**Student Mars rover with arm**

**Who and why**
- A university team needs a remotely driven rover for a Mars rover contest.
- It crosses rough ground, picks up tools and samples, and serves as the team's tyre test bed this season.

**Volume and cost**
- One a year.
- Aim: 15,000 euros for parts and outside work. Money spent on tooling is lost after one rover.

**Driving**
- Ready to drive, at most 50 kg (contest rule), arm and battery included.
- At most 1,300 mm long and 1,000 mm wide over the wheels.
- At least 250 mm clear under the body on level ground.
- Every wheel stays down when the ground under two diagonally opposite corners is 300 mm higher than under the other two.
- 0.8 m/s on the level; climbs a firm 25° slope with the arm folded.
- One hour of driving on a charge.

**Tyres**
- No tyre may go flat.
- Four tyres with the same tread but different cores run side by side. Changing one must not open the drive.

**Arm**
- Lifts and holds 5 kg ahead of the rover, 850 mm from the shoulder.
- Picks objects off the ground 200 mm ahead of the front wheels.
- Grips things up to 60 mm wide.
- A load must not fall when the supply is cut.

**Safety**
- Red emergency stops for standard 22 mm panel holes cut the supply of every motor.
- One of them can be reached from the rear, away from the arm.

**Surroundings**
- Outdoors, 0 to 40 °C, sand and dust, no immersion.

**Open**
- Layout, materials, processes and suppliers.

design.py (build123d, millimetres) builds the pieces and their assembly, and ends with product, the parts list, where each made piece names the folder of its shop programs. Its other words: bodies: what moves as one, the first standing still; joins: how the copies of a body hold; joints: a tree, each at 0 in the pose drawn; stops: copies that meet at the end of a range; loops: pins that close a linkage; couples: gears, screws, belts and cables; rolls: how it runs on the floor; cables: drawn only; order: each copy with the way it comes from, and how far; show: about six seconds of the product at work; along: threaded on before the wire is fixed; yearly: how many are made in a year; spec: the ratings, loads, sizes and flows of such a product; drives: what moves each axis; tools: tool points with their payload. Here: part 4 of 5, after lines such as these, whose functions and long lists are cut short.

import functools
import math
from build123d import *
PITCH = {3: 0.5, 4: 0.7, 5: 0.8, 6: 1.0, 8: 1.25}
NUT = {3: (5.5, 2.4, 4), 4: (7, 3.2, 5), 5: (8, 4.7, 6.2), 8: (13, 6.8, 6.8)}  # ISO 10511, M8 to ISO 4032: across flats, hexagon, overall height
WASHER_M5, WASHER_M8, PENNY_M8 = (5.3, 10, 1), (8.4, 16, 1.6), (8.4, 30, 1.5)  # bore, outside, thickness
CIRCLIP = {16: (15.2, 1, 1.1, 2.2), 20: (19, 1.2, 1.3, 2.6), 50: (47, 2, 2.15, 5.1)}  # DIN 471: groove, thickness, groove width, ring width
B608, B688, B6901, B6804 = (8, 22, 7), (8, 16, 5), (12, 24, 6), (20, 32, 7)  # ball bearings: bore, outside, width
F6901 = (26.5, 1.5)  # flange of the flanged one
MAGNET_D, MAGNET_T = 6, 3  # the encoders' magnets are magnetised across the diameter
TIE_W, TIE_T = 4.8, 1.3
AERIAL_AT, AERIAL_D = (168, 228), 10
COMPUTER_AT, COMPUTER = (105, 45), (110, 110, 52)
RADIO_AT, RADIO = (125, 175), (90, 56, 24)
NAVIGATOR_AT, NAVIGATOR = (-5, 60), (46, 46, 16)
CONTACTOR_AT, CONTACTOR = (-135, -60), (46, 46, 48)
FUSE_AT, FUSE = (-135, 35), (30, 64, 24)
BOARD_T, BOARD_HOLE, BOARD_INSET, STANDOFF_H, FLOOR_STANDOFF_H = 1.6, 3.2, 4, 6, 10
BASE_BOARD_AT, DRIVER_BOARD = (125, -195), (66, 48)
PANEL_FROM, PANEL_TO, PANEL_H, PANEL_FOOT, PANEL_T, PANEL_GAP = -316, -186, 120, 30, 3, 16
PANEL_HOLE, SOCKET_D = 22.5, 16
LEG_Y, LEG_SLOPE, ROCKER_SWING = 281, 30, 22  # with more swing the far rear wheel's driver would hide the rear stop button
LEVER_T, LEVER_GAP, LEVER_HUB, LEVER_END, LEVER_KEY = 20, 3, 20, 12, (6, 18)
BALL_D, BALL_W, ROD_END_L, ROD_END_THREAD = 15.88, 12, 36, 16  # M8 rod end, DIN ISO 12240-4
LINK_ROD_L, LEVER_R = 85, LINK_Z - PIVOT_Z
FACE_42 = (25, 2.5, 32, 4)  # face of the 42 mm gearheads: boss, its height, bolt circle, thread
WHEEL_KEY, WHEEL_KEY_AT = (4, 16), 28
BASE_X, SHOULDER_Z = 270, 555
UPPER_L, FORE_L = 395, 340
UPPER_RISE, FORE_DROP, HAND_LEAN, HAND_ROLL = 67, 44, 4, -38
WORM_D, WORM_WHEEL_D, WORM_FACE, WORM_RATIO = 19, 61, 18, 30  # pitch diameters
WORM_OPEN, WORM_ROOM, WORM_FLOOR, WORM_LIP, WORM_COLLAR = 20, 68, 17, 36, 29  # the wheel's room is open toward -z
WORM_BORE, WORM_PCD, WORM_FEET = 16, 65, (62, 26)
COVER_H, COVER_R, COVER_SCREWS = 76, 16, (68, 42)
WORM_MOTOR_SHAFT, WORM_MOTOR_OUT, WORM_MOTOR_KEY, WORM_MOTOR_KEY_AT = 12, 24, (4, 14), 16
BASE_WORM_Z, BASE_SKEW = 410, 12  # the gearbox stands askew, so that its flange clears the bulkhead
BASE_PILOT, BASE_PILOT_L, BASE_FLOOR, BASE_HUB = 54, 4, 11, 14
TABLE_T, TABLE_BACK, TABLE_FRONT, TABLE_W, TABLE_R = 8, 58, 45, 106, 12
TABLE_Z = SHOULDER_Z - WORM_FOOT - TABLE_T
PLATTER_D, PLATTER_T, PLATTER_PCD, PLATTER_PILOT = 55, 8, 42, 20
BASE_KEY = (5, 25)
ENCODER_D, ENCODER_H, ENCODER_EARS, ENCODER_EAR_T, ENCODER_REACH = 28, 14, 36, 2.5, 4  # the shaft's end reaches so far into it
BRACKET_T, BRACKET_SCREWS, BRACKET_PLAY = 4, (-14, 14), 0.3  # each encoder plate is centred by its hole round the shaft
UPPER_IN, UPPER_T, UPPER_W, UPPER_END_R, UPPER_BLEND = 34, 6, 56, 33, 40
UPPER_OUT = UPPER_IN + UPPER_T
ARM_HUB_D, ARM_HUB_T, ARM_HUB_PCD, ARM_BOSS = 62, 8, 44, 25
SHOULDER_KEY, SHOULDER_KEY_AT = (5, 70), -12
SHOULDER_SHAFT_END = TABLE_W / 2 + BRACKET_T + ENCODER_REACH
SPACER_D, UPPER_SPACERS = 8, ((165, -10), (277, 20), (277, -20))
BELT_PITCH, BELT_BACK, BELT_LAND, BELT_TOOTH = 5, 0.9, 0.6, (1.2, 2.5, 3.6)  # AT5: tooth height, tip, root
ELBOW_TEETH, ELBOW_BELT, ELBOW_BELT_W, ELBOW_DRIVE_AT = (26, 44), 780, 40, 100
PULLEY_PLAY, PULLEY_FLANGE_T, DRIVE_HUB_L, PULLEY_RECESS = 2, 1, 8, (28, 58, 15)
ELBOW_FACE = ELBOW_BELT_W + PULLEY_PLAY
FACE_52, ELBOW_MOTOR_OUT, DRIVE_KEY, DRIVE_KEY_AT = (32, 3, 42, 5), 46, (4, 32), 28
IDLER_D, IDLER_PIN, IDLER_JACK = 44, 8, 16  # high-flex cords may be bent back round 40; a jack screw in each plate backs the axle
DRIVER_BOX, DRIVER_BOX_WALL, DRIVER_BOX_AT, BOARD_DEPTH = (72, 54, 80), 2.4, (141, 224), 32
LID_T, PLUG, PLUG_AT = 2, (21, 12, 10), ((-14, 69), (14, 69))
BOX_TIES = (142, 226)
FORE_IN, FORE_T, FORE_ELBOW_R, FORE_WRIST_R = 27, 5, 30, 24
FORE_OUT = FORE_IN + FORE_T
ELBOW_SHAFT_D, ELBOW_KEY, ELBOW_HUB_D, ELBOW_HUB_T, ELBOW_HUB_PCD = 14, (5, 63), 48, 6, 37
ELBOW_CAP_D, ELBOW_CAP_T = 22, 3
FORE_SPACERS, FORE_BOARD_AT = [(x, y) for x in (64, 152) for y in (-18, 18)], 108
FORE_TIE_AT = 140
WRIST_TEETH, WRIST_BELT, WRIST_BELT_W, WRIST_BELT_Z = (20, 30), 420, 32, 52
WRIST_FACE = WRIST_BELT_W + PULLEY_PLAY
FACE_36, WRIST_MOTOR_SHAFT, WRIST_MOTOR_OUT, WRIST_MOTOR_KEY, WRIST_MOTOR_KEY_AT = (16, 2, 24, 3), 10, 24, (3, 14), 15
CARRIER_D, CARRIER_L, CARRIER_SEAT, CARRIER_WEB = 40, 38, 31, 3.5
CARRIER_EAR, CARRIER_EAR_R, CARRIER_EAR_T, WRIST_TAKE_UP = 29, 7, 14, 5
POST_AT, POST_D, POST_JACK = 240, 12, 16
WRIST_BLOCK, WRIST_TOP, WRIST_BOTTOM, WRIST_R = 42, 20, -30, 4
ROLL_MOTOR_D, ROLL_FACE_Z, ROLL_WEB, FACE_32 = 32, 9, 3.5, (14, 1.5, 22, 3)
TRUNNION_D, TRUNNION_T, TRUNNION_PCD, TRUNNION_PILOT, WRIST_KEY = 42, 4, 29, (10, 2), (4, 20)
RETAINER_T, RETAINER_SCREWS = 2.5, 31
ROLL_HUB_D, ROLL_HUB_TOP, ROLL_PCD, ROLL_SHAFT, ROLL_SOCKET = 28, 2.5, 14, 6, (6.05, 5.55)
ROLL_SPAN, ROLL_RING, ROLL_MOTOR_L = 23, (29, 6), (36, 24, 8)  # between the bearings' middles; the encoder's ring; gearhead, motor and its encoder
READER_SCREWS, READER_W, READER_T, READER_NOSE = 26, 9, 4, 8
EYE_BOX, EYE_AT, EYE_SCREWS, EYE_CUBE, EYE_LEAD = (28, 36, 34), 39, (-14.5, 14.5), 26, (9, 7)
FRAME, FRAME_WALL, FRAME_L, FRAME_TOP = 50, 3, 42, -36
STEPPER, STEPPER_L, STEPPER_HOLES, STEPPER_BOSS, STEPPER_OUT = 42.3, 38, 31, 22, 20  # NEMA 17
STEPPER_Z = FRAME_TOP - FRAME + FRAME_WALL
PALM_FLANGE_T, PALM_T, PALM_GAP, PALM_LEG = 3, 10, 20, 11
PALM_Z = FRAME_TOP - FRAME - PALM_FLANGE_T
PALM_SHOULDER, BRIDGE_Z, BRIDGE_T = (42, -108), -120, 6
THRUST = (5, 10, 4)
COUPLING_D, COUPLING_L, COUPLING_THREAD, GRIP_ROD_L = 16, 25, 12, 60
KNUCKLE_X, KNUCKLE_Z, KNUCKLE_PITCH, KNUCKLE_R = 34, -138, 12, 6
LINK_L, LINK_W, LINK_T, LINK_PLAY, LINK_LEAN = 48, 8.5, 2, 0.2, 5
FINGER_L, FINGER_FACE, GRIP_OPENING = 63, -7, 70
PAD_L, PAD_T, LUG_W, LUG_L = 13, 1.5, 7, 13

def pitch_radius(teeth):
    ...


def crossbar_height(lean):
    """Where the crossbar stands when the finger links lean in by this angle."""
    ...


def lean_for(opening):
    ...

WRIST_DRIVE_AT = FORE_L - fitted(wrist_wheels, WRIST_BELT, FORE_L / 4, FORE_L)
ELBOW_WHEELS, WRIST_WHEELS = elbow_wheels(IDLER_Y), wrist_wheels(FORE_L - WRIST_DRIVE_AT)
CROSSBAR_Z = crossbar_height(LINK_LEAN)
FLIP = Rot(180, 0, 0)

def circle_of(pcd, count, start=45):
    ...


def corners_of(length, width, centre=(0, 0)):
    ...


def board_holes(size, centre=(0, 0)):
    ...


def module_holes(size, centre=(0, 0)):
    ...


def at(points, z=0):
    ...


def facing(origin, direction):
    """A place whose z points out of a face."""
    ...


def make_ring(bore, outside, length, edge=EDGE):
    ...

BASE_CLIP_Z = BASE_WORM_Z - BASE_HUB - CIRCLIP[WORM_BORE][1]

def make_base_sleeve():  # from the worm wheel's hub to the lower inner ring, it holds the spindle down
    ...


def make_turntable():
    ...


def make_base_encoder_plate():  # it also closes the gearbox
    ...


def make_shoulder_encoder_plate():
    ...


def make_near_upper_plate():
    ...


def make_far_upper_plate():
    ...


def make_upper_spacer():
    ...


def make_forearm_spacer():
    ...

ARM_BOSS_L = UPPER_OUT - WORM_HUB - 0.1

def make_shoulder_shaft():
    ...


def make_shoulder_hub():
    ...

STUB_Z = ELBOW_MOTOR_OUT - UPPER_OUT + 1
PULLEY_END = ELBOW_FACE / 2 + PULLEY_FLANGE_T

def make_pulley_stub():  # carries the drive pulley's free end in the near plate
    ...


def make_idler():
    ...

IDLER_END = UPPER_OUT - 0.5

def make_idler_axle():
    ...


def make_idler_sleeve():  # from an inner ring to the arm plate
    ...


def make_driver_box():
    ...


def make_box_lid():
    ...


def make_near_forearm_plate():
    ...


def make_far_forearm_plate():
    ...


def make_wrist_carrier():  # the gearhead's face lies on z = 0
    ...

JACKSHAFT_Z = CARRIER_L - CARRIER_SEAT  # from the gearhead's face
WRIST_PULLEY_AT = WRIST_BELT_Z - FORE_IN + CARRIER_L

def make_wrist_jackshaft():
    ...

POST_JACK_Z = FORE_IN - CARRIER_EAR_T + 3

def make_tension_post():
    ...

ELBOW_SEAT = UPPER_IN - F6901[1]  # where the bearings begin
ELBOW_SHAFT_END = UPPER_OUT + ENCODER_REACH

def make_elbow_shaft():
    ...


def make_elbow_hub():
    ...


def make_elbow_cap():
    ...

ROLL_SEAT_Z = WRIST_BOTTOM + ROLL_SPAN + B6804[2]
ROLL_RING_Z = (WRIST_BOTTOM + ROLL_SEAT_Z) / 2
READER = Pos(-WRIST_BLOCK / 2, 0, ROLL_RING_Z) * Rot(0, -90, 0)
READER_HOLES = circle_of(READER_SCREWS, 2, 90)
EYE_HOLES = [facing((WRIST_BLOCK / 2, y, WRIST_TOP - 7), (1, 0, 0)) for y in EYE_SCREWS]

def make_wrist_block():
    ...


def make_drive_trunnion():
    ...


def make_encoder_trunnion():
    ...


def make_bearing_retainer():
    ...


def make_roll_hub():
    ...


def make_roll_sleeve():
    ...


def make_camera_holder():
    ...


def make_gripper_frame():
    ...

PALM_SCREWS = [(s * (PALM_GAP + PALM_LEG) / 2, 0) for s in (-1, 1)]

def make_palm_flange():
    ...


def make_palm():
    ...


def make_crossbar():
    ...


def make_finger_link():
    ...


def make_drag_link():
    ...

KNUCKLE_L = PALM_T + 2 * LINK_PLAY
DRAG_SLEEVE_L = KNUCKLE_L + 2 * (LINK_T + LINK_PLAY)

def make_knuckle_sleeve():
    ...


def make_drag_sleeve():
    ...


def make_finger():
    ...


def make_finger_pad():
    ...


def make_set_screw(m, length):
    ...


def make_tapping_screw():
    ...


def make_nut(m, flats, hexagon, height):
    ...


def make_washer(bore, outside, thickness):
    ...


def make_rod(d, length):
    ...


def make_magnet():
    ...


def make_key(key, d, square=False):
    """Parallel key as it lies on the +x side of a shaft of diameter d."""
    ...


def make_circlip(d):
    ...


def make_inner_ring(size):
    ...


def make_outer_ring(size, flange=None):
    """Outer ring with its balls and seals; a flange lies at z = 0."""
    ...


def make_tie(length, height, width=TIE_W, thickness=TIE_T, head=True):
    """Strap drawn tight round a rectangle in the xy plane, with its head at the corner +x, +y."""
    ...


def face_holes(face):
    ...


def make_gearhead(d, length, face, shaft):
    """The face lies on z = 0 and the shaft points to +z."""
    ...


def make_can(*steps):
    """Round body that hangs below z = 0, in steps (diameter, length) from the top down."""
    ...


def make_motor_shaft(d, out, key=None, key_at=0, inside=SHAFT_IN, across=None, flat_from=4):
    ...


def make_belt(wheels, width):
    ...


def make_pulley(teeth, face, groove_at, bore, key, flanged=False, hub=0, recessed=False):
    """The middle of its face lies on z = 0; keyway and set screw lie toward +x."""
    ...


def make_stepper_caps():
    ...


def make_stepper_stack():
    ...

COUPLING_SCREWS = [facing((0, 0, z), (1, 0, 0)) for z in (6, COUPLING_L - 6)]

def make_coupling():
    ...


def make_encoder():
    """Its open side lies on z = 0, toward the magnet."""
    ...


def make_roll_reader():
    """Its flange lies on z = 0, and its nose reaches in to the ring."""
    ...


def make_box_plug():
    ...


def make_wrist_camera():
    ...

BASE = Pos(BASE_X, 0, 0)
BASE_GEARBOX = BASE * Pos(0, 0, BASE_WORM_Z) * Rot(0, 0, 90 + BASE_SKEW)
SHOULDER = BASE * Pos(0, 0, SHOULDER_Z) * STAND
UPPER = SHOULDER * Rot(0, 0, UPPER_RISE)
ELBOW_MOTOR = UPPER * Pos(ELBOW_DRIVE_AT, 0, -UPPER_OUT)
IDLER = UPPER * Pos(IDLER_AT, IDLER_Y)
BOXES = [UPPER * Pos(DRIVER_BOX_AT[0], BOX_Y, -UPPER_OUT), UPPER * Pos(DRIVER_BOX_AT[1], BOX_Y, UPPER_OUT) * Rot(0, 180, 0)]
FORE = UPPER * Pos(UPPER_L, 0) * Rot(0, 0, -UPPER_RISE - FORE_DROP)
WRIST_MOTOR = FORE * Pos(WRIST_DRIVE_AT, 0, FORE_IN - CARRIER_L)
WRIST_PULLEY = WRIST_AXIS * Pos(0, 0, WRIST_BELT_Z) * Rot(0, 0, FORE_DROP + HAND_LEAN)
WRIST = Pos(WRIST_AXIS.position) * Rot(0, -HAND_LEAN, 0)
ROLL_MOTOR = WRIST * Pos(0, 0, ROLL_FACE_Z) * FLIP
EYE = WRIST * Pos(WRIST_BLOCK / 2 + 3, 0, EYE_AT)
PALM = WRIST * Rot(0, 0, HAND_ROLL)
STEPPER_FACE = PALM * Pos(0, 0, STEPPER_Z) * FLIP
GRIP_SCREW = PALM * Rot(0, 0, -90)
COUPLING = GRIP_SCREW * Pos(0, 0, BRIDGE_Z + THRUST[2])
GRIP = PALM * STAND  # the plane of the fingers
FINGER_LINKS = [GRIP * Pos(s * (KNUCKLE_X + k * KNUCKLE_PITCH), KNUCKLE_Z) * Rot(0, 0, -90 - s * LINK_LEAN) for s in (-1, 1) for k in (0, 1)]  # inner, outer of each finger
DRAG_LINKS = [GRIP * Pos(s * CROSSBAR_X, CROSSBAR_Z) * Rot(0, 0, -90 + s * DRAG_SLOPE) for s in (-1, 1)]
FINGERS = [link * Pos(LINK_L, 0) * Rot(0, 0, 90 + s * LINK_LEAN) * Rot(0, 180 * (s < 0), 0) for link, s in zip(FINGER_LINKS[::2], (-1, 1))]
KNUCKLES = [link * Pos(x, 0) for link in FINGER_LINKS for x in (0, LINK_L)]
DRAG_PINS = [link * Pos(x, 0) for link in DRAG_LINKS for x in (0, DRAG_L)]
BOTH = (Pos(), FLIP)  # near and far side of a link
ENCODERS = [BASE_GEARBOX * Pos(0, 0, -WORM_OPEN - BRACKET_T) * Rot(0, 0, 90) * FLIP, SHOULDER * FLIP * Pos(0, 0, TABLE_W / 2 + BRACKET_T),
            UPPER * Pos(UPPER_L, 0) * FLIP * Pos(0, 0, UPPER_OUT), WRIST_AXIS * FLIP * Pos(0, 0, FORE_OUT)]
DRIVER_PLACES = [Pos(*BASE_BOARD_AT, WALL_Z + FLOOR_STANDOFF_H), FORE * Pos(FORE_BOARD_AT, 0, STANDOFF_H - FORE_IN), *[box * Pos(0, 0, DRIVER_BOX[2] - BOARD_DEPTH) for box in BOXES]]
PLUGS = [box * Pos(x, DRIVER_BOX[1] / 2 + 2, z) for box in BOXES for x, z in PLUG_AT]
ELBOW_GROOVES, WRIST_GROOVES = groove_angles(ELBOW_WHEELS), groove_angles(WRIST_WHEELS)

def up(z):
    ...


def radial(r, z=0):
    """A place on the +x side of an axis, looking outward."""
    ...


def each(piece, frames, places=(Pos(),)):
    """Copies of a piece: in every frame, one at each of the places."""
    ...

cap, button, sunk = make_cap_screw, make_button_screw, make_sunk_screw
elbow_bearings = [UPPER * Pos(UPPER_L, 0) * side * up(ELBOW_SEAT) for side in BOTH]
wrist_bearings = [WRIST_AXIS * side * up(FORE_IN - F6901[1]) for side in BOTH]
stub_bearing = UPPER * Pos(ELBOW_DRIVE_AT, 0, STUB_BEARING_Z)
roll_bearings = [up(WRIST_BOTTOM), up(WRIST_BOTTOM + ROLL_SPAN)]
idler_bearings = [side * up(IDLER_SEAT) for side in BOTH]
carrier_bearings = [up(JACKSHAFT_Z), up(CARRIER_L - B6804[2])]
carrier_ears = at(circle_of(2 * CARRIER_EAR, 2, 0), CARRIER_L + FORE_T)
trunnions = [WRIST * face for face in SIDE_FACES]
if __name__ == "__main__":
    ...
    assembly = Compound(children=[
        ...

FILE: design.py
        BASE * up(BASE_WORM_Z + BASE_HUB) * make_base_sleeve(),  # Base sleeve-1
        BASE * up(BASE_CLIP_Z) * make_circlip(WORM_BORE),  # Base circlip-1
        BASE * up(TABLE_Z) * make_turntable(),  # Turntable-1
        *each(sunk(5, 16), [BASE], at(circle_of(PLATTER_PCD, 6, 0), TABLE_Z + TABLE_T)),  # Turntable screw
        *each(cap(6, 16), [BASE], [p * FLIP for p in at(corners_of(*WORM_FEET), TABLE_Z)]),  # Foot screw
        BASE_GEARBOX * up(-WORM_OPEN - BRACKET_T) * make_base_encoder_plate(),  # Base encoder plate-1
        *each(button(4, 12), [BASE_GEARBOX * FLIP], at(corners_of(*COVER_SCREWS), WORM_OPEN + BRACKET_T)),  # Base plate screw
        SHOULDER * up(-TABLE_W / 2 - BRACKET_T) * make_shoulder_encoder_plate(),  # Shoulder encoder plate-1
        *each(button(4, 10), [SHOULDER], [Pos(x, TABLE_Z + TABLE_T / 2 - SHOULDER_Z, -TABLE_W / 2 - BRACKET_T) * FLIP for x in BRACKET_SCREWS]),  # Shoulder plate screw
        *each(make_encoder(), ENCODERS),  # Joint encoder
        *each(button(3, 6), ENCODERS, at(circle_of(ENCODER_EARS, 2, 0), ENCODER_EAR_T)),  # Encoder screw
        *each(make_magnet(), ENCODERS, [up(ENCODER_REACH - MAGNET_T)]),  # Encoder magnet
        # upper arm
        UPPER * up(UPPER_IN) * make_near_upper_plate(),  # Near upper plate-1
        UPPER * up(-UPPER_OUT) * make_far_upper_plate(),  # Far upper plate-1
        *each(make_upper_spacer(), [UPPER], at(UPPER_SPACERS, -UPPER_IN)),  # Upper spacer
        *each(sunk(4, 16), [UPPER], [p * side * up(UPPER_OUT) for side in BOTH for p in at(UPPER_SPACERS)]),  # Upper spacer screw
        IDLER * up(-ELBOW_FACE / 2) * make_idler(),  # Idler-1
        IDLER * up(-IDLER_END) * make_idler_axle(),  # Idler axle-1
        *each(make_outer_ring(B6901), [IDLER], idler_bearings),  # Idler bearing outer
        *each(make_inner_ring(B6901), [IDLER], idler_bearings),  # Idler bearing inner
        *each(make_idler_sleeve(), [IDLER], [side * up(ELBOW_FACE / 2) for side in BOTH]),  # Idler sleeve
        *each(make_set_screw(3, IDLER_JACK), [IDLER], [facing((0, IDLER_PIN / 2 + IDLER_JACK, s * (UPPER_IN + UPPER_T / 2)), (0, 1, 0)) for s in (1, -1)]),  # Idler jack screw
        *each(make_washer(4.3, 16, 1.5), [IDLER], [side * up(UPPER_OUT) for side in BOTH]),  # Idler washer
        *each(cap(4, 12), [IDLER], [side * up(UPPER_OUT + 1.5) for side in BOTH]),  # Idler screw

        UPPER * up(-SHOULDER_SHAFT_END) * make_shoulder_shaft(),  # Shoulder shaft-1
        UPPER * up(SHOULDER_KEY_AT) * make_key(SHOULDER_KEY, WORM_BORE),  # Shoulder key-1
        UPPER * FLIP * up(UPPER_OUT - ARM_BOSS_L) * make_shoulder_hub(),  # Shoulder hub-1
        *each(sunk(5, 16), [UPPER * side for side in BOTH], at(circle_of(ARM_HUB_PCD, 4), UPPER_OUT + ARM_HUB_T)),  # Shoulder screw
        ELBOW_MOTOR * make_gearhead(52, 78, FACE_52, 12),  # Elbow gearhead-1
        ELBOW_MOTOR * up(-78) * make_can((40, 70), (42, 32), (30, 16)),  # Elbow motor-1
        ELBOW_MOTOR * make_motor_shaft(12, ELBOW_MOTOR_OUT, DRIVE_KEY, DRIVE_KEY_AT),  # Elbow motor shaft-1
        *each(button(5, 16), [ELBOW_MOTOR], at(face_holes(FACE_52), UPPER_T)),  # Elbow motor screw
        ELBOW_MOTOR * up(DRIVE_KEY_AT) * make_key(DRIVE_KEY, 12),  # Drive key-1
        ELBOW_MOTOR * up(UPPER_OUT) * make_pulley(ELBOW_TEETH[0], ELBOW_FACE, ELBOW_GROOVES[0], 12, 4, True, DRIVE_HUB_L),  # Elbow drive pulley-1
        ELBOW_MOTOR * radial(12.5, UPPER_OUT - PULLEY_END - DRIVE_HUB_L / 2) * make_set_screw(4, 5),  # Drive set screw-1
        ELBOW_MOTOR * up(UPPER_OUT + STUB_Z) * make_pulley_stub(),  # Pulley stub-1
        stub_bearing * make_outer_ring(B608),  # Stub bearing outer-1
        stub_bearing * make_inner_ring(B608),  # Stub bearing inner-1
        ELBOW_MOTOR * up(UPPER_OUT) * make_belt(ELBOW_WHEELS, ELBOW_BELT_W),  # Elbow belt-1
        *each(make_outer_ring(B6901, F6901), elbow_bearings + wrist_bearings),  # Arm bearing outer
        *each(make_inner_ring(B6901), elbow_bearings + wrist_bearings),  # Arm bearing inner
        *each(make_driver_box(), BOXES),  # Driver box
        BOXES[1] * up(DRIVER_BOX[2] + LID_T) * FLIP * make_box_lid(),  # Box lid-1
        *each(make_tapping_screw(), DRIVER_PLACES[2:], at(board_holes(DRIVER_BOARD), BOARD_T)),  # Box screw
        *each(make_box_plug(), PLUGS),  # Box plug
        UPPER * Pos(BOX_TIES[0], DRIVER_BOX[1] / 2) * Rot(0, 90, 0) * make_tie(2 * UPPER_OUT, UPPER_W + DRIVER_BOX[1]),  # Lower box tie-1
        UPPER * Pos(BOX_TIES[1], DRIVER_BOX[1] / 2, -LID_T / 2) * Rot(0, 90, 0) * make_tie(2 * UPPER_OUT + LID_T, UPPER_W + DRIVER_BOX[1]),  # Upper box tie-1
        # forearm
        FORE * up(-ELBOW_SHAFT_END) * make_elbow_shaft(),  # Elbow shaft-1
        FORE * make_key(ELBOW_KEY, ELBOW_SHAFT_D),  # Elbow key-1
        FORE * make_pulley(ELBOW_TEETH[1], ELBOW_FACE, ELBOW_GROOVES[1] + UPPER_RISE + FORE_DROP, ELBOW_SHAFT_D, 5, recessed=True),  # Elbow pulley-1
        *each(make_set_screw(4, 8), [FORE * radial(17), WRIST_PULLEY * radial(15.5)]),  # Pulley set screw
        *each(make_elbow_hub(), [FORE], [side * up(FORE_IN - ELBOW_HUB_T) for side in BOTH]),  # Elbow hub
        *each(sunk(4, 10), [FORE * side for side in BOTH], at(circle_of(ELBOW_HUB_PCD, 4), FORE_OUT)),  # Elbow hub screw
        FORE * up(ELBOW_SEAT + B6901[2]) * make_elbow_cap(),  # Elbow cap-1
        FORE * up(UPPER_OUT + 0.5 + ELBOW_CAP_T) * button(5, 12),  # Elbow cap screw-1
        FORE * up(FORE_IN) * make_near_forearm_plate(),  # Near forearm plate-1
        FORE * up(-FORE_OUT) * make_far_forearm_plate(),  # Far forearm plate-1
        *each(make_forearm_spacer(), [FORE], at(FORE_SPACERS, -FORE_IN)),  # Forearm spacer
        *each(sunk(4, 12), [FORE], [p * side * up(FORE_OUT) for side in BOTH for p in at(FORE_SPACERS)]),  # Forearm spacer screw
        FORE * Pos(POST_AT, 0, -FORE_IN) * make_tension_post(),  # Tension post-1
        *each(sunk(4, 10), [FORE * Pos(POST_AT, 0)], [side * up(FORE_OUT) for side in BOTH]),  # Post screw
        FORE * radial(WRIST_DRIVE_AT + CARRIER_EAR + CARRIER_EAR_R + POST_JACK, POST_JACK_Z) * make_set_screw(4, POST_JACK),  # Wrist jack screw-1
        FORE * Pos(FORE_TIE_AT, 0) * Rot(0, 90, 0) * FLIP * make_tie(2 * FORE_OUT, 2 * (FORE_ELBOW_R - (FORE_ELBOW_R - FORE_WRIST_R) * (FORE_TIE_AT - TIE_W) / FORE_L)),  # Forearm tie-1
        WRIST_MOTOR * make_wrist_carrier(),  # Wrist carrier-1
        *each(make_washer(*WASHER_M5), [WRIST_MOTOR], carrier_ears),  # Carrier washer
        *each(button(5, 16), [WRIST_MOTOR], [p * up(WASHER_M5[2]) for p in carrier_ears]),  # Carrier screw
        WRIST_MOTOR * make_gearhead(36, 54, FACE_36, WRIST_MOTOR_SHAFT),  # Wrist gearhead-1
        WRIST_MOTOR * up(-54) * make_can((62, 42)),  # Wrist motor-1
        WRIST_MOTOR * up(-96) * make_can((62, 6)),  # Wrist motor cover-1
        WRIST_MOTOR * make_motor_shaft(WRIST_MOTOR_SHAFT, WRIST_MOTOR_OUT, WRIST_MOTOR_KEY, WRIST_MOTOR_KEY_AT),  # Wrist motor shaft-1
        WRIST_MOTOR * up(WRIST_MOTOR_KEY_AT) * make_key(WRIST_MOTOR_KEY, WRIST_MOTOR_SHAFT),  # Wrist motor key-1
        *each(button(3, 8), [WRIST_MOTOR], at(face_holes(FACE_36), CARRIER_WEB)),  # Wrist motor screw
        WRIST_MOTOR * up(JACKSHAFT_Z) * make_wrist_jackshaft(),  # Wrist jackshaft-1
        *each(make_outer_ring(B6804), [WRIST_MOTOR], carrier_bearings),  # Carrier bearing outer
        *each(make_inner_ring(B6804), [WRIST_MOTOR], carrier_bearings),  # Carrier bearing inner
        WRIST_MOTOR * up(WRIST_PULLEY_AT) * make_pulley(WRIST_TEETH[0], WRIST_FACE, WRIST_GROOVES[0], B6901[0], WRIST_KEY[0], True),  # Wrist drive pulley-1
        WRIST_MOTOR * radial(12.5, WRIST_PULLEY_AT) * make_set_screw(4, 5),  # Wrist set screw-1
        WRIST_MOTOR * up(WRIST_PULLEY_AT) * make_belt(WRIST_WHEELS, WRIST_BELT_W),  # Wrist belt-1
        # wrist
        WRIST * make_wrist_block(),  # Wrist block-1
        trunnions[0] * make_drive_trunnion(),  # Drive trunnion-1
        trunnions[1] * make_encoder_trunnion(),  # Encoder trunnion-1
        *each(sunk(5, 10), trunnions, at(circle_of(TRUNNION_PCD, 2, 0), TRUNNION_T)),  # Trunnion screw
        *each(make_key(WRIST_KEY, B6901[0]), [WRIST_PULLEY, WRIST_MOTOR * up(WRIST_PULLEY_AT)]),  # Wrist key
        WRIST_PULLEY * make_pulley(WRIST_TEETH[1], WRIST_FACE, WRIST_GROOVES[1] - FORE_DROP - HAND_LEAN, B6901[0], 4),  # Wrist pulley-1
        ROLL_MOTOR * make_gearhead(ROLL_MOTOR_D, ROLL_MOTOR_L[0], FACE_32, ROLL_SHAFT),  # Roll gearhead-1
        ROLL_MOTOR * up(-ROLL_MOTOR_L[0]) * make_can(*zip((32, 28), ROLL_MOTOR_L[1:])),  # Roll motor-1
        PALM * up(ROLL_FACE_Z) * FLIP * make_motor_shaft(ROLL_SHAFT, 20, across=ROLL_SHAFT - 0.5, flat_from=6),  # Roll motor shaft-1
        *each(button(3, 8), [ROLL_MOTOR], at(face_holes(FACE_32), ROLL_WEB)),  # Roll motor screw
        *each(make_outer_ring(B6804), [WRIST], roll_bearings),  # Roll bearing outer
        *each(make_inner_ring(B6804), [WRIST], roll_bearings),  # Roll bearing inner
        WRIST * up(WRIST_BOTTOM - RETAINER_T) * make_bearing_retainer(),  # Bearing retainer-1
        *each(button(3, 8), [WRIST], [p * FLIP for p in at(corners_of(RETAINER_SCREWS, RETAINER_SCREWS), WRIST_BOTTOM - RETAINER_T)]),  # Retainer screw
        WRIST * READER * make_roll_reader(),  # Roll encoder-1
        *each(button(3, 8), [WRIST * READER], at(READER_HOLES, READER_T)),  # Roll encoder screw
        WRIST * Pos(WRIST_BLOCK / 2, 0) * make_camera_holder(),  # Camera holder-1
        *each(button(3, 8), [WRIST * hole for hole in EYE_HOLES], [up(3)]),  # Holder screw
        EYE * make_wrist_camera(),  # Wrist camera-1
        *each(button(3, 8), [EYE], [facing((EYE_BOX[0] / 2 - 3, s * EYE_BOX[1] / 2, 0), (0, s, 0)) for s in (-1, 1)]),  # Camera screw
        # gripper
        PALM * up(FRAME_TOP) * make_roll_hub(),  # Roll hub-1
        *each(make_roll_sleeve(), [PALM], [up(WRIST_BOTTOM + B6804[2]), up(ROLL_RING_Z + ROLL_RING[1] / 2)]),  # Roll sleeve
        PALM * up(ROLL_RING_Z - ROLL_RING[1] / 2) * make_ring(B6804[0] + 0.05, *ROLL_RING, 0.2),  # Roll encoder ring-1
        PALM * up(ROLL_SEAT_Z) * make_circlip(20),  # Roll circlip-1
        PALM * up(FRAME_TOP - FRAME / 2) * make_gripper_frame(),  # Gripper frame-1
        *each(cap(3, 10), [PALM], [p * FLIP for p in at(circle_of(ROLL_PCD, 4), FRAME_TOP - FRAME_WALL)]),  # Frame screw
        STEPPER_FACE * make_stepper_caps(),  # Stepper caps-1
        STEPPER_FACE * make_stepper_stack(),  # Stepper stack-1
        GRIP_SCREW * up(STEPPER_Z) * FLIP * make_motor_shaft(5, STEPPER_OUT, inside=8, across=4.5),  # Stepper shaft-1
        *each(button(3, 10), [STEPPER_FACE], at(corners_of(STEPPER_HOLES, STEPPER_HOLES), STEPPER_Z - PALM_Z)),  # Stepper screw
        PALM * up(PALM_Z) * make_palm_flange(),  # Palm flange-1
        *each(sunk(4, 12), [PALM], at(PALM_SCREWS, PALM_Z + PALM_FLANGE_T)),  # Palm screw
        GRIP * Pos(0, KNUCKLE_Z) * make_palm(),  # Palm-1
        PALM * up(BRIDGE_Z) * make_ring(THRUST[0] + 0.2, THRUST[1], THRUST[2] / 4, 0.1),  # Thrust race-1
        PALM * up(BRIDGE_Z + THRUST[2] / 4) * make_ring(THRUST[0], THRUST[1] - 0.2, THRUST[2] * 3 / 4, 0.1),  # Thrust balls-1
        COUPLING * make_coupling(),  # Coupling-1
        *each(make_set_screw(4, 5), [COUPLING], [p * up(r) for p, r in zip(COUPLING_SCREWS, (7.5, 7))]),  # Coupling set screw
        COUPLING * up(COUPLING_THREAD) * make_rod(5, GRIP_ROD_L),  # Grip rod-1
        GRIP * Pos(0, CROSSBAR_Z) * make_crossbar(),  # Crossbar-1
        *each(make_finger_link(), FINGER_LINKS, [side * up(KNUCKLE_L / 2) for side in BOTH]),  # Finger link
        *each(make_knuckle_sleeve(), KNUCKLES, [up(-KNUCKLE_L / 2)]),  # Knuckle sleeve
        *each(button(3, 20), KNUCKLES, [up(KNUCKLE_L / 2 + LINK_T)]),  # Knuckle screw
        *each(make_nut(3, *NUT[3]), KNUCKLES, [FLIP * up(KNUCKLE_L / 2 + LINK_T)]),  # Knuckle nut
        *each(make_drag_link(), DRAG_LINKS, [side * up(DRAG_SLEEVE_L / 2) for side in BOTH]),  # Drag link
        *each(make_drag_sleeve(), DRAG_PINS, [up(-DRAG_SLEEVE_L / 2)]),  # Drag sleeve
        *each(button(3, 25), DRAG_PINS, [up(DRAG_SLEEVE_L / 2 + LINK_T)]),  # Drag screw
        *each(make_nut(3, *NUT[3]), DRAG_PINS, [FLIP * up(DRAG_SLEEVE_L / 2 + LINK_T)]),  # Drag nut
        *each(make_finger(), FINGERS),  # Finger
        *each(make_finger_pad(), FINGERS, [Pos(FINGER_FACE, PAD_L / 2 - FINGER_L) * Rot(0, 90, 0)]),  # Finger pad
    ])

# ================================================================ the product: pieces
AL, AL_SHEET, AL_HARD, STAINLESS, PRINT = "aluminium 6061-T6", "aluminium 5052-H32", "aluminium 7075-T6", "stainless steel 303", "PETG"
BLACK_AL = "black anodised"


def point(frame, x=0, y=0, z=0):
    return [round(v, 3) for v in (frame * Pos(x, y, z)).position]


def way(frame, x=0, y=0, z=1):
    return [round(v, 6) for v in (frame * Pos(x, y, z)).position - frame.position]


def made(material, finish, *names):
    return {name: {"folder": name.lower().replace(" ", "_"), "material": material, "finish": finish} for name in names}


def standard(size, *names, finish="stainless steel"):
    return {name: {"bought": size, "finish": finish} for name in names}


def unit(bought, *parts):
    """The parts of something that is sold as one: (name, material, finish, grams), and a part's further words."""
    return {name: {"bought": bought, "material": material, "finish": finish, "grams": grams, **(more[0] if more else {})} for name, material, finish, grams, *more in parts}


def bearing(bought, name, grams):
    return unit(bought, (f"{name} outer", "bearing steel", "steel", 0.7 * grams), (f"{name} inner", "bearing steel", "steel", 0.3 * grams))


def threads(places, m, depth, male=False, pitch=None):
    return [{"male": male, "d": m, "pitch": pitch or PITCH[m], "from": point(p), "to": point(p, z=-depth)} for p in places]


def tapped(*groups):
    return {"threads": [thread for group in groups for thread in threads(*group)]}


def gearhead_holes(face):
    return tapped((at(face_holes(face)), face[3], 2.2 * face[3]))


def module(bought, name, size, finish, grams):
    return unit(bought, (name, "aluminium", finish, grams, tapped(([p * FLIP for p in at(module_holes(size))], 4, 8))))


def key(name, size, form="A"):
    return unit(f"parallel key {size[0]} x {size[0]} x {size[1]}, form {form} to DIN 6885, C45", (name, "steel C45", "bright steel", round(size[0] ** 2 * size[1] * 0.0075, 1)))


def circlip(name, d, grams):
    return unit(f"shaft circlip DIN 471 {d} x {CIRCLIP[d][1]}", (name, "spring steel", "blackened steel", grams, {"flexible": True}))


def tie(name, length, grams, colour="black"):
    return unit(f"cable tie 4.8 x {length}, nylon, 220 N", (name, "pa66", f"{colour} plastic", grams, {"flexible": True}))


def pulley(name, teeth, width, bore, grams, z=0):
    r = 13 if z else pitch_radius(teeth) - BELT_LAND
    return unit(f"timing pulley AT5, {teeth} teeth, {width} mm belt, bore {bore}", (name, "aluminium", "aluminium", grams, tapped(([radial(r, z)], 4, r - bore / 2))))


def worm_set(name, hub, grams):
    return unit(f"worm reducer set, 40 mm centres, module 2, {WORM_RATIO}:1, hardened and ground worm shaft, CuSn12Ni wheel with {hub} keyed hub, 90 N m up to 125 rpm at the worm, 200 N m static",
                (f"{name} worm wheel", "bronze", "bronze", grams), (f"{name} worm", "steel", "steel", 150))


def panel_nut(bought, name, d, pitch, height, grams):
    return unit(bought, (name, "brass", "nickel", grams, {"threads": threads([up(height)], d, height, False, pitch)}))


def belt(name, width, length, finish, grams):
    return unit(f"timing belt AT5 with high-flex steel cords, 44 N a tooth and cm, {width} wide, endless, {length} long", (name, "rubber", finish, grams, {"flexible": True}))


PIECES = {
    **made(AL, BLACK_AL, "Side wall", "Cross wall", "Axle block", "Motor housing", "Tyre pin", "Base housing", "Motor spool", "Motor plate", "Elbow cap", "Palm", "Drag link"),
    **made(AL_SHEET, "aluminium", "Floor", "Deck"),
    **made(AL, "#1c3566 anodised", "Base gearbox", "Shoulder gearbox", "Gearbox cover", "Worm flange", "Worm cap"),
    **made(AL, "aluminium", "Arm deck", "Crossmember", "Pivot housing", "Pivot sleeve", "Lever spacer", "Differential bar", "Inner apex plate", "Outer apex plate", "Upper leg", "Lower leg",
           "Leg sleeve", "Splice sleeve", "Wheel spindle", "Hub barrel", "Wheel disc", "Hub ring", "Turntable", "Base encoder plate", "Shoulder encoder plate", "Near upper plate", "Far upper plate",
           "Upper spacer", "Near forearm plate", "Far forearm plate", "Forearm spacer", "Wrist block", "Bearing retainer", "Gripper frame", "Palm flange",
           "Switch panel", "Wrist carrier", "Tension post", "Roll sleeve"),
    **made(AL_HARD, "aluminium", "Rotor shaft", "Base spindle", "Shoulder hub", "Elbow hub", "Drive trunnion", "Encoder trunnion", "Roll hub", "Rocker shaft", "Rocker lever", "Hub drum",
           "Worm coupler", "Shoulder shaft", "Elbow shaft", "Finger link", "Wrist jackshaft", "Idler axle"),
    **made(STAINLESS, "stainless steel", "Bar pin", "Pulley stub"),
    **made("phosphor bronze", "bronze", "Bar bush"),
    **made("brass C360", "brass", "Knuckle sleeve", "Drag sleeve"),
    **made("brass C260", "nickel", "Crossbar"),
    **made("acetal (POM)", "white plastic", "Idler"),
    **made("acrylic", "black plastic", "Hub cap"),
    **made(PRINT, "#d9a014 plastic", "Slotted tyre", "Honeycomb tyre"),
    **made(PRINT, "#ff4a14 plastic", "Pocket tyre"),
    **made(PRINT, "#222222 plastic", "Bladed tyre", "Battery tray"),
    **made(PRINT, "#55595f plastic", "Driver box", "Box lid", "Camera holder"),
    **made(PRINT, "#d8281c plastic", "Finger"),
    **made("rubber NR", "#d8281c rubber", "Finger pad"),
    **made("FR4", "green", "Power board", "Driver board"),
    **made(AL, "aluminium", "Base sleeve", "Idler sleeve"),
    # every screw in tapped metal or a plain nut is set with medium thread-locker
    **standard("ISO4762 M3x10", "Frame screw"),
    **standard("ISO4762 M4x10", "Floor screw"),
    **standard("ISO4762 M4x12", "Arm deck screw", "Gearhead screw"),
    **standard("ISO4762 M4x16", "Bulkhead screw"),
    **standard("ISO4762 M4x12", "Idler screw", finish="black steel"),
    **standard("ISO4762 M4x35", "Drive screw"),
    **standard("ISO4762 M5x12", "Housing screw", "Base screw"),
    **standard("ISO4762 M5x40", "Splice bolt"),
    **standard("ISO4762 M5x50", "Spool bolt"),
    **standard("ISO4762 M6x16", "Foot screw"),
    **standard("ISO4762 M6x35", "Gearbox screw"),
    **standard("ISO4762 M8x16", "Lever screw", "Bar screw"),
    **standard("ISO4762 M8x25", "Ball screw"),
    **standard("ISO4762 M8x45", "Apex bolt"),
    **standard("ISO7380 M3x6", "Board screw", "Standoff screw", "Encoder screw"),
    **standard("ISO7380 M3x8", "Roll motor screw", "Retainer screw", "Holder screw", "Camera screw", "Wrist motor screw", "Roll encoder screw"),
    **standard("ISO7380 M3x10", "Stepper screw"),
    **standard("ISO7380 M3x20", "Knuckle screw"),
    **standard("ISO7380 M3x25", "Drag screw"),
    **standard("ISO7380 M4x8", "Module screw", "Panel screw", "Deck screw"),
    **standard("ISO7380 M4x16", "Tray screw"),
    **standard("ISO7380 M4x10", "Shoulder plate screw"),
    **standard("ISO7380 M4x12", "Reducer screw", "Base plate screw", "Panel foot screw"),
    **standard("ISO7380 M4x16", "Corner screw", "Panel wall screw", finish="black steel"),
    **standard("ISO7380 M5x12", "Elbow cap screw"),
    **standard("ISO7380 M5x16", "Drum screw", "Elbow motor screw"),
    **standard("ISO7380 M5x16", "Ring screw", "Carrier screw", finish="black steel"),
    **standard("ISO7380 M5x20", "Crossmember screw", finish="black steel"),
    **standard("ISO7380 M6x20", "Axle screw"),
    **standard("ISO10642 M4x10", "Elbow hub screw", "Post screw"),
    **standard("ISO10642 M4x12", "Forearm spacer screw", "Palm screw", "Worm cap screw"),
    **standard("ISO10642 M4x16", "Upper spacer screw", "Cover screw"),
    **standard("ISO10642 M4x20", "Worm flange screw"),
    **standard("ISO10642 M5x10", "Flange screw", "Trunnion screw"),
    **standard("ISO10642 M5x16", "Turntable screw", "Shoulder screw", "Pin screw"),
    **standard("ISO4026 M4x5", "Drive set screw", "Coupling set screw", "Coupler set screw", "Wrist set screw", finish="black steel"),
    **standard(f"ISO4026 M3x{IDLER_JACK}", "Idler jack screw", finish="black steel"),
    **standard(f"ISO4026 M4x{POST_JACK}", "Wrist jack screw", finish="black steel"),
    **standard("ISO4026 M4x8", "Pulley set screw", finish="black steel"),
    **standard("TAPPING 2.9x9.5", "Box screw"),
    **standard("ISO10511 M3", "Knuckle nut", "Drag nut"),
    **standard("ISO10511 M4", "Tray nut", "Panel nut"),
    **standard("ISO7040 M5", "Splice nut"),
    **standard("ISO4032 M8", "Apex nut"),
    **standard("ISO4035 M8", "Jam nut"),
    **standard("ISO7089 M5", "Carrier washer", finish="black steel"),
    **standard("ISO7089 M8", "Apex washer", "Ball washer"),
    **standard(f"ROD M8x{LINK_ROD_L}", "Link rod"),
    **standard(f"ROD M5x{GRIP_ROD_L}", "Grip rod"),
    **standard("MAGNET 6x3", "Encoder magnet", finish="nickel"),
    **standard("BEARING 688", "Rear bearing outer", "Rear bearing inner", finish="steel"),
    **standard("BEARING 6901", "Front bearing outer", "Front bearing inner", "Idler bearing outer", "Idler bearing inner", finish="steel"),
    **standard("BEARING 6804", "Roll bearing outer", "Roll bearing inner", "Carrier bearing outer", "Carrier bearing inner", finish="steel"),
    **standard("BEARING 6004", "Pivot bearing outer", "Pivot bearing inner", finish="steel"),
    **standard("BEARING 6005", "Base bearing outer", "Base bearing inner", finish="steel"),
    **bearing("thin section ball bearing 6810-2RS, 50 x 65 x 7, 6.1 kN", "Hub bearing", 52),
    **bearing("ball bearing 6905-2RS, 25 x 42 x 9, 4.5 kN static", "Shoulder bearing", 42),
    **bearing("angular contact ball bearing 7001 AC-2RS, 12 x 28 x 8, 6.5 kN static thrust", "Worm bearing", 20),
    **bearing("flanged ball bearing F6901-2RS, 12 x 24 x 6", "Arm bearing", 12),
    **bearing("ball bearing 608-2RS, 8 x 22 x 7, 1.37 kN static", "Stub bearing", 12),
    **unit("thrust ball bearing F5-10M, 5 x 10 x 4", ("Thrust race", "bearing steel", "steel", 0.4), ("Thrust balls", "bearing steel", "steel", 1)),
    **unit("rotary shaft seal 52 x 65 x 8, type A, nbr", ("Hub seal", "rubber NBR", "black rubber", 14)),
    **unit("large washer ISO 7093 M4 x 12", ("Bulkhead washer", "stainless steel", "stainless steel", 0.8)),
    **unit("penny washer M4 x 16", ("Idler washer", "steel", "black steel", 2.2)),
    **unit("penny washer M8 x 30", ("Lever washer", "stainless steel", "stainless steel", 7.7)),
    **unit("mudguard washer M8 x 30", ("Bar washer", "stainless steel", "stainless steel", 7.7)),
    **unit("thick washer DIN 7349 M8, 21 x 4", ("Buffer washer", "zinc steel", "zinc steel", 9)),
    **unit("hexagon standoff M3 x 10, female-female, brass", ("Floor standoff", "brass", "brass", 1.6, tapped(([up(FLOOR_STANDOFF_H)], 3, FLOOR_STANDOFF_H)))),
    **unit("hexagon standoff M4 x 16, female-female, brass", ("Panel standoff", "brass", "brass", 4, tapped(([up(PANEL_GAP)], 4, PANEL_GAP)))),
    **unit("hexagon standoff M3 x 6, male-female, brass", ("Standoff", "brass", "brass", 1.3, {"threads": threads([Pos()], 3, 5, True) + threads([up(STANDOFF_H)], 3, 5)})),
    **unit("shoulder screw 10 x 16, M8, ISO 7379, 12.9", ("Buffer screw", "alloy steel 12.9", "blackened steel", 24, {"threads": threads([Pos()], 8, 13, True)})),
    **unit("rod end with female thread M8 and an 8 mm ball, 10 kN", ("Rod end", "zinc steel", "zinc steel", 33, tapped(([up(-ROD_END_L) * FLIP], 8, ROD_END_THREAD))), ("Rod end ball", "bearing steel", "chrome", 10)),
    **unit("polyurethane rubber buffer DIN 9835, 25 x 10.5 x 16, 90 Shore A", ("Buffer", "rubber", "black rubber", 8)),
    **unit("push-in rubber grommet for an 8 mm hole, 8 x 5, 4 mm wall", ("Lead grommet", "rubber", "black rubber", 0.5, {"flexible": True})),
    **unit("push-in rubber grommet for a 20 mm hole, 20 x 15, 1.2 mm panel", ("Grommet", "rubber", "black rubber", 1.9, {"flexible": True})),
    **unit("rigid coupling, 5 mm shaft to M5 rod, 16 x 25",
           ("Coupling", "aluminium", "aluminium", 12, tapped(([p * up(COUPLING_D / 2) for p in COUPLING_SCREWS], 4, 5.5), ([FLIP], 5, COUPLING_THREAD)))),
    **key("Lever key", LEVER_KEY, "B"), **key("Wheel key", WHEEL_KEY), **key("Coupler key", WORM_MOTOR_KEY), **key("Base key", BASE_KEY), **key("Motor key", WORM_MOTOR_KEY),
    **key("Shoulder key", SHOULDER_KEY), **key("Drive key", DRIVE_KEY), **key("Elbow key", ELBOW_KEY), **key("Wrist key", WRIST_KEY), **key("Wrist motor key", WRIST_MOTOR_KEY),
    **circlip("Hub circlip", 50, 9.8), **circlip("Base circlip", WORM_BORE, 0.7), **circlip("Roll circlip", 20, 1.3),
    **tie("Tyre tie", 300, 2), **tie("Driver tie", 250, 1.6), **tie("Lower box tie", 430, 3), **tie("Upper box tie", 430, 3),
    **tie("Leg tie", 200, 1.2), **tie("Motor tie", 160, 1, "white"), **tie("Forearm tie", 300, 2, "white"),
    **unit("hook-and-loop cable strap 19 mm", ("Leg band", "webbing", "black fabric", 2, {"flexible": True})),
    **unit("hook-and-loop battery strap 20 x 500", ("Battery strap", "webbing", "black fabric", 9, {"flexible": True})),
    **belt("Elbow belt", ELBOW_BELT_W, ELBOW_BELT, "#8f8760 rubber", 100), **belt("Wrist belt", WRIST_BELT_W, WRIST_BELT, "black rubber", 44),
    **pulley("Elbow drive pulley", ELBOW_TEETH[0], ELBOW_BELT_W, 12, 132, -PULLEY_END - DRIVE_HUB_L / 2), **pulley("Elbow pulley", ELBOW_TEETH[1], ELBOW_BELT_W, 14, 225),
    **pulley("Wrist drive pulley", WRIST_TEETH[0], WRIST_BELT_W, 12, 54), **pulley("Wrist pulley", WRIST_TEETH[1], WRIST_BELT_W, 12, 134),
    **unit("frameless brushless motor 60 x 10, 24 V 4 A, 0.5 N m, 1600 rpm, Hall sensors", ("Wheel stator", "laminated silicon steel", "steel", 68), ("Wheel windings", "copper, potted", "copper", 70),
           ("Hall board", "glass-epoxy board", "green", 2.4), ("Wheel rotor", "steel ring with neodymium magnets", "nickel", 54)),
    **unit("planetary gearbox 42 mm, two stages, 25:1, 12 N m, 28 N m peak", ("Reducer case", "steel", "steel", 240, tapped((at(face_holes(FACE_42)), 4, 8))),
           ("Reducer input", "steel", "steel", 70), ("Reducer output", "steel", "steel", 110)),
    **worm_set("Base", "a short", 370), **worm_set("Shoulder", "a long", 465),
    **unit("planetary gear motor 42 mm with encoder, 24 V 2.3 A, 110 rpm, 2.7 N m", ("Base gearhead", "steel", "steel", 350, gearhead_holes(FACE_42)), ("Base motor", "zinc steel", "grey zinc steel", 352),
           ("Base motor shaft", "steel C45", "steel", 28)),
    **unit("planetary gear motor 42 mm with brake and encoder, 24 V 2.3 A, 55 rpm, 5.3 N m", ("Shoulder gearhead", "steel", "black steel", 350, gearhead_holes(FACE_42)), ("Shoulder motor", "steel", "black paint", 340),
           ("Shoulder brake", "steel and aluminium", "aluminium", 170), ("Shoulder motor encoder", "pa6", "black plastic", 20), ("Shoulder motor shaft", "steel C45", "steel", 28)),
    **unit("planetary gear motor 52 mm with brake and encoder, 24 V 1.2 A, 4.2 rpm, 27 N m", ("Elbow gearhead", "steel", "steel", 720, gearhead_holes(FACE_52)), ("Elbow motor", "steel", "steel", 480),
           ("Elbow motor shaft", "steel C45", "steel", 48)),
    **unit("flat planetary gear motor 36 mm with brake and encoder, 24 V 0.8 A, 7.5 rpm, 10 N m", ("Wrist gearhead", "steel", "black steel", 250, gearhead_holes(FACE_36)), ("Wrist motor", "steel", "black paint", 300),
           ("Wrist motor cover", "aluminium", "aluminium", 30), ("Wrist motor shaft", "steel C45", "steel", 26)),
    **unit("planetary gear motor 32 mm with encoder, 24 V 0.4 A, 10 rpm, 3 N m", ("Roll gearhead", "steel", "steel", 170, gearhead_holes(FACE_32)), ("Roll motor", "steel", "black paint", 90),
           ("Roll motor shaft", "steel C45", "steel", 6)),
    **unit("NEMA stepper motor 17, 42 x 38, D shaft 5, 0.4 N m, 1.5 A", ("Stepper caps", "die-cast aluminium", "aluminium", 53, tapped((at(corners_of(STEPPER_HOLES, STEPPER_HOLES)), 3, 4.5))),
           ("Stepper stack", "laminated steel", "black paint", 200), ("Stepper shaft", "stainless steel 303", "steel", 4)),
    **unit("absolute magnetic encoder, on-axis, 14 bit, 3.3 V", ("Joint encoder", "pa6", "black plastic", 12)),
    **unit("absolute magnetic ring encoder, 20 mm bore, 12 bit, 3.3 V", ("Roll encoder", "pa6", "black plastic", 3), ("Roll encoder ring", "bonded ferrite", "black plastic", 8)),
    **unit("brushless motor controller 36 V 20 A, Hall inputs, CAN with switched terminator, sealed keyed plugs, shorts the windings without supply", ("Wheel driver", "aluminium", "black paint", 80),
           ("Motor plug", "pa66", "black plastic", 2), ("Bus plug", "pa66", "black plastic", 4)),
    **unit("lithium-ion battery pack 7S 25.9 V 20 Ah, 60 A, with protection board, thermistor, plug and charging lead", ("Battery", "lithium-ion cells", "black plastic", 2600)),
    **module("embedded computer 12 V 20 W with two CAN ports, USB and Ethernet, finned case", "Computer", COMPUTER, "black paint", 420),
    **module("data radio 2.4 GHz, 9 to 30 V 6 W, Ethernet", "Radio", RADIO, "grey paint", 110),
    **module("satellite receiver with inertial sensor and aerial input, USB 5 V 1 W", "Navigation unit", NAVIGATOR, "black plastic", 35),
    **module("DC contactor 12 to 36 V coil, 80 A, normally open, with coil diode", "Contactor", CONTACTOR, "black plastic", 130),
    **module("bolt-down fuse 50 A 32 V in its holder", "Main fuse", FUSE, "black plastic", 45),
    **unit("emergency stop switch for a 22 mm hole, red mushroom head, 2 NC, 24 V 6 A", ("Stop body", "pa6", "black plastic", 14, {"threads": threads([Pos()], 22, 13, True, 1.5)}), ("Stop head", "pa6", "red plastic", 14),
           ("Stop nut", "pa6", "grey plastic", 4, {"threads": threads([up(6)], 22, 6, False, 1.5)}), ("Stop contacts", "pa6", "grey plastic", 28)),
    **unit("rotary battery switch for a 22 mm hole, 48 V 60 A", ("Main switch", "pa6", "black plastic", 85, {"threads": threads([up(9)], 22, 9, True, 1.5)}),
           ("Switch nut", "pa6", "grey plastic", 4, {"threads": threads([up(6)], 22, 6, False, 1.5)})),
    **unit("round charging socket M16 x 1, keyed, 2 poles, 7 A", ("Charging socket", "zinc", "nickel", 12, {"threads": threads([Pos()], SOCKET_D, 14, True, 1)})),
    **panel_nut("panel nut M16 x 1", "Socket nut", SOCKET_D, 1, 3, 2.5),
    **unit("bulkhead aerial socket M10 x 0.75", ("Aerial socket", "brass", "nickel", 11, {"threads": threads([Pos()], AERIAL_D, 9, True, 0.75) + threads([up(9)], 8, 6, True, 0.75)})),
    **unit("stub aerial 2.4 GHz, screw-on", ("Radio aerial", "brass and tpe", "black plastic", 5, tapped(([FLIP], 8, 7, False, 0.75)))),
    **unit("active satellite patch aerial, 40 mm, stud M10 x 0.75", ("Satellite aerial", "abs and ceramic", "black plastic", 35, {"threads": threads([Pos()], AERIAL_D, 12, True, 0.75)})),
    **panel_nut("panel nut M10 x 0.75", "Aerial nut", AERIAL_D, 0.75, 3, 2),
    **unit("feed-through terminal plug, keyed, 4 poles, 5 mm pitch, 12 A", ("Box plug", "pa66", "#4fa877 plastic", 6)),
    **unit("action camera in its frame, with adhesive mount and own cell, USB 5 V 2 W", ("Action camera", "pc", "black plastic", 140), ("Camera mount", "pc", "black plastic", 30)),
    **unit("cube camera 26 mm, USB 5 V 1 W", ("Wrist camera", "aluminium", "black paint", 28, tapped(([facing((EYE_BOX[0] / 2 - 3, s * EYE_CUBE / 2, 0), (0, s, 0)) for s in (-1, 1)], 3, 5)))),
}

# ================================================================ the product: bodies and joints
SIDE_NAMES = ("near", "far")
WHEEL_NAMES = ("near rear", "near front", "far rear", "far front")
TYRES = ("Slotted tyre-1", "Pocket tyre-1", "Honeycomb tyre-1", "Bladed tyre-1")
FINGER_NAMES = ("left", "right")
FINGER_LINK_NAMES = [f"{finger} {link} link" for finger in FINGER_NAMES for link in ("inner", "outer")]
X, Y, Z = [1, 0, 0], [0, 1, 0], [0, 0, 1]


def of(k, *names):
    """The copies in the k-th of several like frames; "4 Drive screw" stands for that frame's four."""
    counted = [name.split(" ", 1) if name[0].isdigit() else (1, name) for name in names]
    return [f"{name}-{k * int(n) + i + 1}" for n, name in counted for i in range(int(n))]


def every(*names):
    return of(0, *names)


def ball_end(k):
    return of(k, "Rod end ball", "Ball washer", "Ball screw")


def leg_copies(k):
    return of(k, "Upper leg", "Lower leg", "2 Leg sleeve", "2 Apex washer", "2 Apex bolt", "2 Apex nut", "3 Splice sleeve", "3 Splice bolt", "3 Splice nut", "2 Axle screw", "Wheel driver", "2 Driver tie", "Leg band",
              "Motor plug", "Bus plug", "Axle block", "Motor housing", "Lead grommet", "4 Drive screw", "Wheel stator", "Wheel windings", "Hall board", "Rear bearing outer", "Front bearing outer", "Wheel spindle", "Reducer case",
              "4 Reducer screw", "2 Hub bearing inner", "Hub circlip") + ["Leg tie-1"] * (k == 3)


def encoder_copies(k):
    return of(k, "Joint encoder", "2 Encoder screw")


BODIES = {
    "chassis": ["Floor-1"],
    **{f"{side} rocker": of(i, "2 Pivot bearing inner", "Pivot sleeve", "Rocker shaft", "Lever spacer", "Lever key", "Rocker lever", "Lever washer", "Lever screw", "Inner apex plate", "Outer apex plate",
                            "4 Flange screw") + ball_end(2 * i) + leg_copies(2 * i) + leg_copies(2 * i + 1) for i, side in enumerate(SIDE_NAMES)},
    "differential bar": every("Differential bar", "Bar bush") + ball_end(1) + ball_end(3),
    **{f"{side} link": of(i, "2 Rod end", "Link rod", "2 Jam nut") for i, side in enumerate(SIDE_NAMES)},
    **{f"{name} wheel": [TYRES[k]] + of(k, "Reducer output", "Wheel key", "2 Hub bearing outer", "Hub seal", "Hub barrel", "2 Wheel disc", "Hub ring", "5 Ring screw", "Hub drum", "5 Drum screw", "Hub cap",
                                        "5 Tyre pin", "5 Tyre tie") for k, name in enumerate(WHEEL_NAMES)},
    **{f"{name} rotor": of(k, "Wheel rotor", "Rotor shaft", "Rear bearing inner", "Front bearing inner", "Reducer input") for k, name in enumerate(WHEEL_NAMES)},
    "base worm": every("Base worm", "Base motor shaft") + of(0, "Worm coupler", "Coupler set screw", "Coupler key", "Motor key", "2 Worm bearing inner"),
    "turret": every("Base worm wheel", "2 Base bearing inner", "Base spindle", "Base key", "Base sleeve", "Base circlip", "Turntable", "6 Turntable screw", "4 Foot screw", "Shoulder gearbox", "Shoulder gearhead",
                    "Shoulder motor", "Shoulder brake", "Shoulder motor encoder", "Shoulder encoder plate", "2 Shoulder plate screw", "Encoder magnet",
                    "2 Shoulder bearing outer", "Gearbox cover", "4 Cover screw", "2 Motor tie")
    + of(1, "2 Worm bearing outer", "Worm flange", "4 Worm flange screw", "Worm cap", "4 Worm cap screw", "Motor spool", "Motor plate", "4 Spool bolt", "4 Gearhead screw") + encoder_copies(1),
    "shoulder worm": every("Shoulder worm", "Shoulder motor shaft") + of(1, "Worm coupler", "Coupler set screw", "Coupler key", "Motor key", "2 Worm bearing inner"),
    "upper arm": every("Shoulder worm wheel", "Near upper plate", "Far upper plate", "3 Upper spacer", "6 Upper spacer screw", "2 Idler washer", "2 Idler screw", "Shoulder shaft", "Shoulder key", "Shoulder hub",
                       "8 Shoulder screw", "Elbow gearhead", "Elbow motor", "4 Elbow motor screw", "Stub bearing outer", "Elbow belt", "2 Arm bearing outer", "2 Driver box", "Box lid", "8 Box screw",
                       "4 Box plug", "Lower box tie", "Upper box tie", "2 Shoulder bearing inner", "Idler axle", "2 Idler bearing inner", "2 Idler sleeve", "2 Idler jack screw")
    + of(1, "2 Driver board", "Encoder magnet") + encoder_copies(2),
    "elbow drive": every("Elbow motor shaft", "Drive key", "Elbow drive pulley", "Drive set screw", "Pulley stub", "Stub bearing inner"),
    "idler": every("Idler", "2 Idler bearing outer"),
    "forearm": every("Elbow shaft", "Elbow key", "Elbow pulley", "Pulley set screw", "2 Elbow hub", "8 Elbow hub screw", "Elbow cap", "Elbow cap screw", "Near forearm plate", "Far forearm plate",
                     "4 Forearm spacer", "8 Forearm spacer screw", "2 Arm bearing inner", "Wrist gearhead", "Wrist motor", "Wrist motor cover", "4 Wrist motor screw", "Wrist belt", "4 Standoff",
                     "Wrist carrier", "2 Carrier washer", "2 Carrier screw", "2 Carrier bearing outer", "Tension post", "2 Post screw", "Wrist jack screw", "Forearm tie")
    + of(1, "2 Arm bearing outer", "Driver board") + of(2, "4 Board screw", "Encoder magnet") + encoder_copies(3),
    "wrist drive": every("Wrist motor shaft", "Wrist motor key", "Wrist jackshaft", "2 Carrier bearing inner", "Wrist drive pulley", "Wrist set screw") + of(1, "Wrist key"),
    "wrist": every("Wrist block", "Drive trunnion", "Encoder trunnion", "4 Trunnion screw", "Wrist key", "Wrist pulley", "Roll gearhead", "Roll motor", "4 Roll motor screw", "2 Roll bearing outer",
                   "Bearing retainer", "4 Retainer screw", "Camera holder", "2 Holder screw", "Wrist camera", "2 Camera screw", "Roll encoder", "2 Roll encoder screw")
    + of(1, "Pulley set screw", "2 Arm bearing inner") + of(3, "Encoder magnet"),
    "palm": every("Roll motor shaft", "2 Roll bearing inner", "Roll hub", "Roll circlip", "Gripper frame", "4 Frame screw", "Stepper caps", "Stepper stack", "4 Stepper screw", "Palm flange",
                  "2 Palm screw", "Palm", "Thrust race", "2 Roll sleeve", "Roll encoder ring"),
    "grip screw": every("Stepper shaft", "Coupling", "2 Coupling set screw", "Grip rod", "Thrust balls"),
    "crossbar": ["Crossbar-1"],
    **{name: of(k, "2 Finger link", "2 Knuckle sleeve", "2 Knuckle screw", "2 Knuckle nut") for k, name in enumerate(FINGER_LINK_NAMES)},
    **{f"{name} drag link": of(k, "2 Drag link", "2 Drag sleeve", "2 Drag screw", "2 Drag nut") for k, name in enumerate(FINGER_NAMES)},
    **{f"{name} finger": of(k, "Finger", "Finger pad") for k, name in enumerate(FINGER_NAMES)},
}


def hinge(name, on, frame, moves=None, **more):
    """A hinge about the z axis of a frame."""
    return {"name": name, "type": "hinge", "on": on, "moves": moves or name, "at": point(frame), "axis": way(frame), **more}


def pin(first, second, frame):
    return {"between": [first, second], "at": point(frame), "axis": way(frame)}


SWING = [-ROCKER_SWING, ROCKER_SWING]
SHOULDER_RANGE, ELBOW_RANGE, WRIST_RANGE = [-8 - UPPER_RISE, 102 - UPPER_RISE], [-15, 95], [-47, 133]
GRIP_SHUT, GRIP_OPEN = (round(crossbar_height(lean_for(opening)) - CROSSBAR_Z, 2) for opening in (0, GRIP_OPENING))
GRIP_TURN = 360 / PITCH[5]  # degrees of the screw for a millimetre of the crossbar
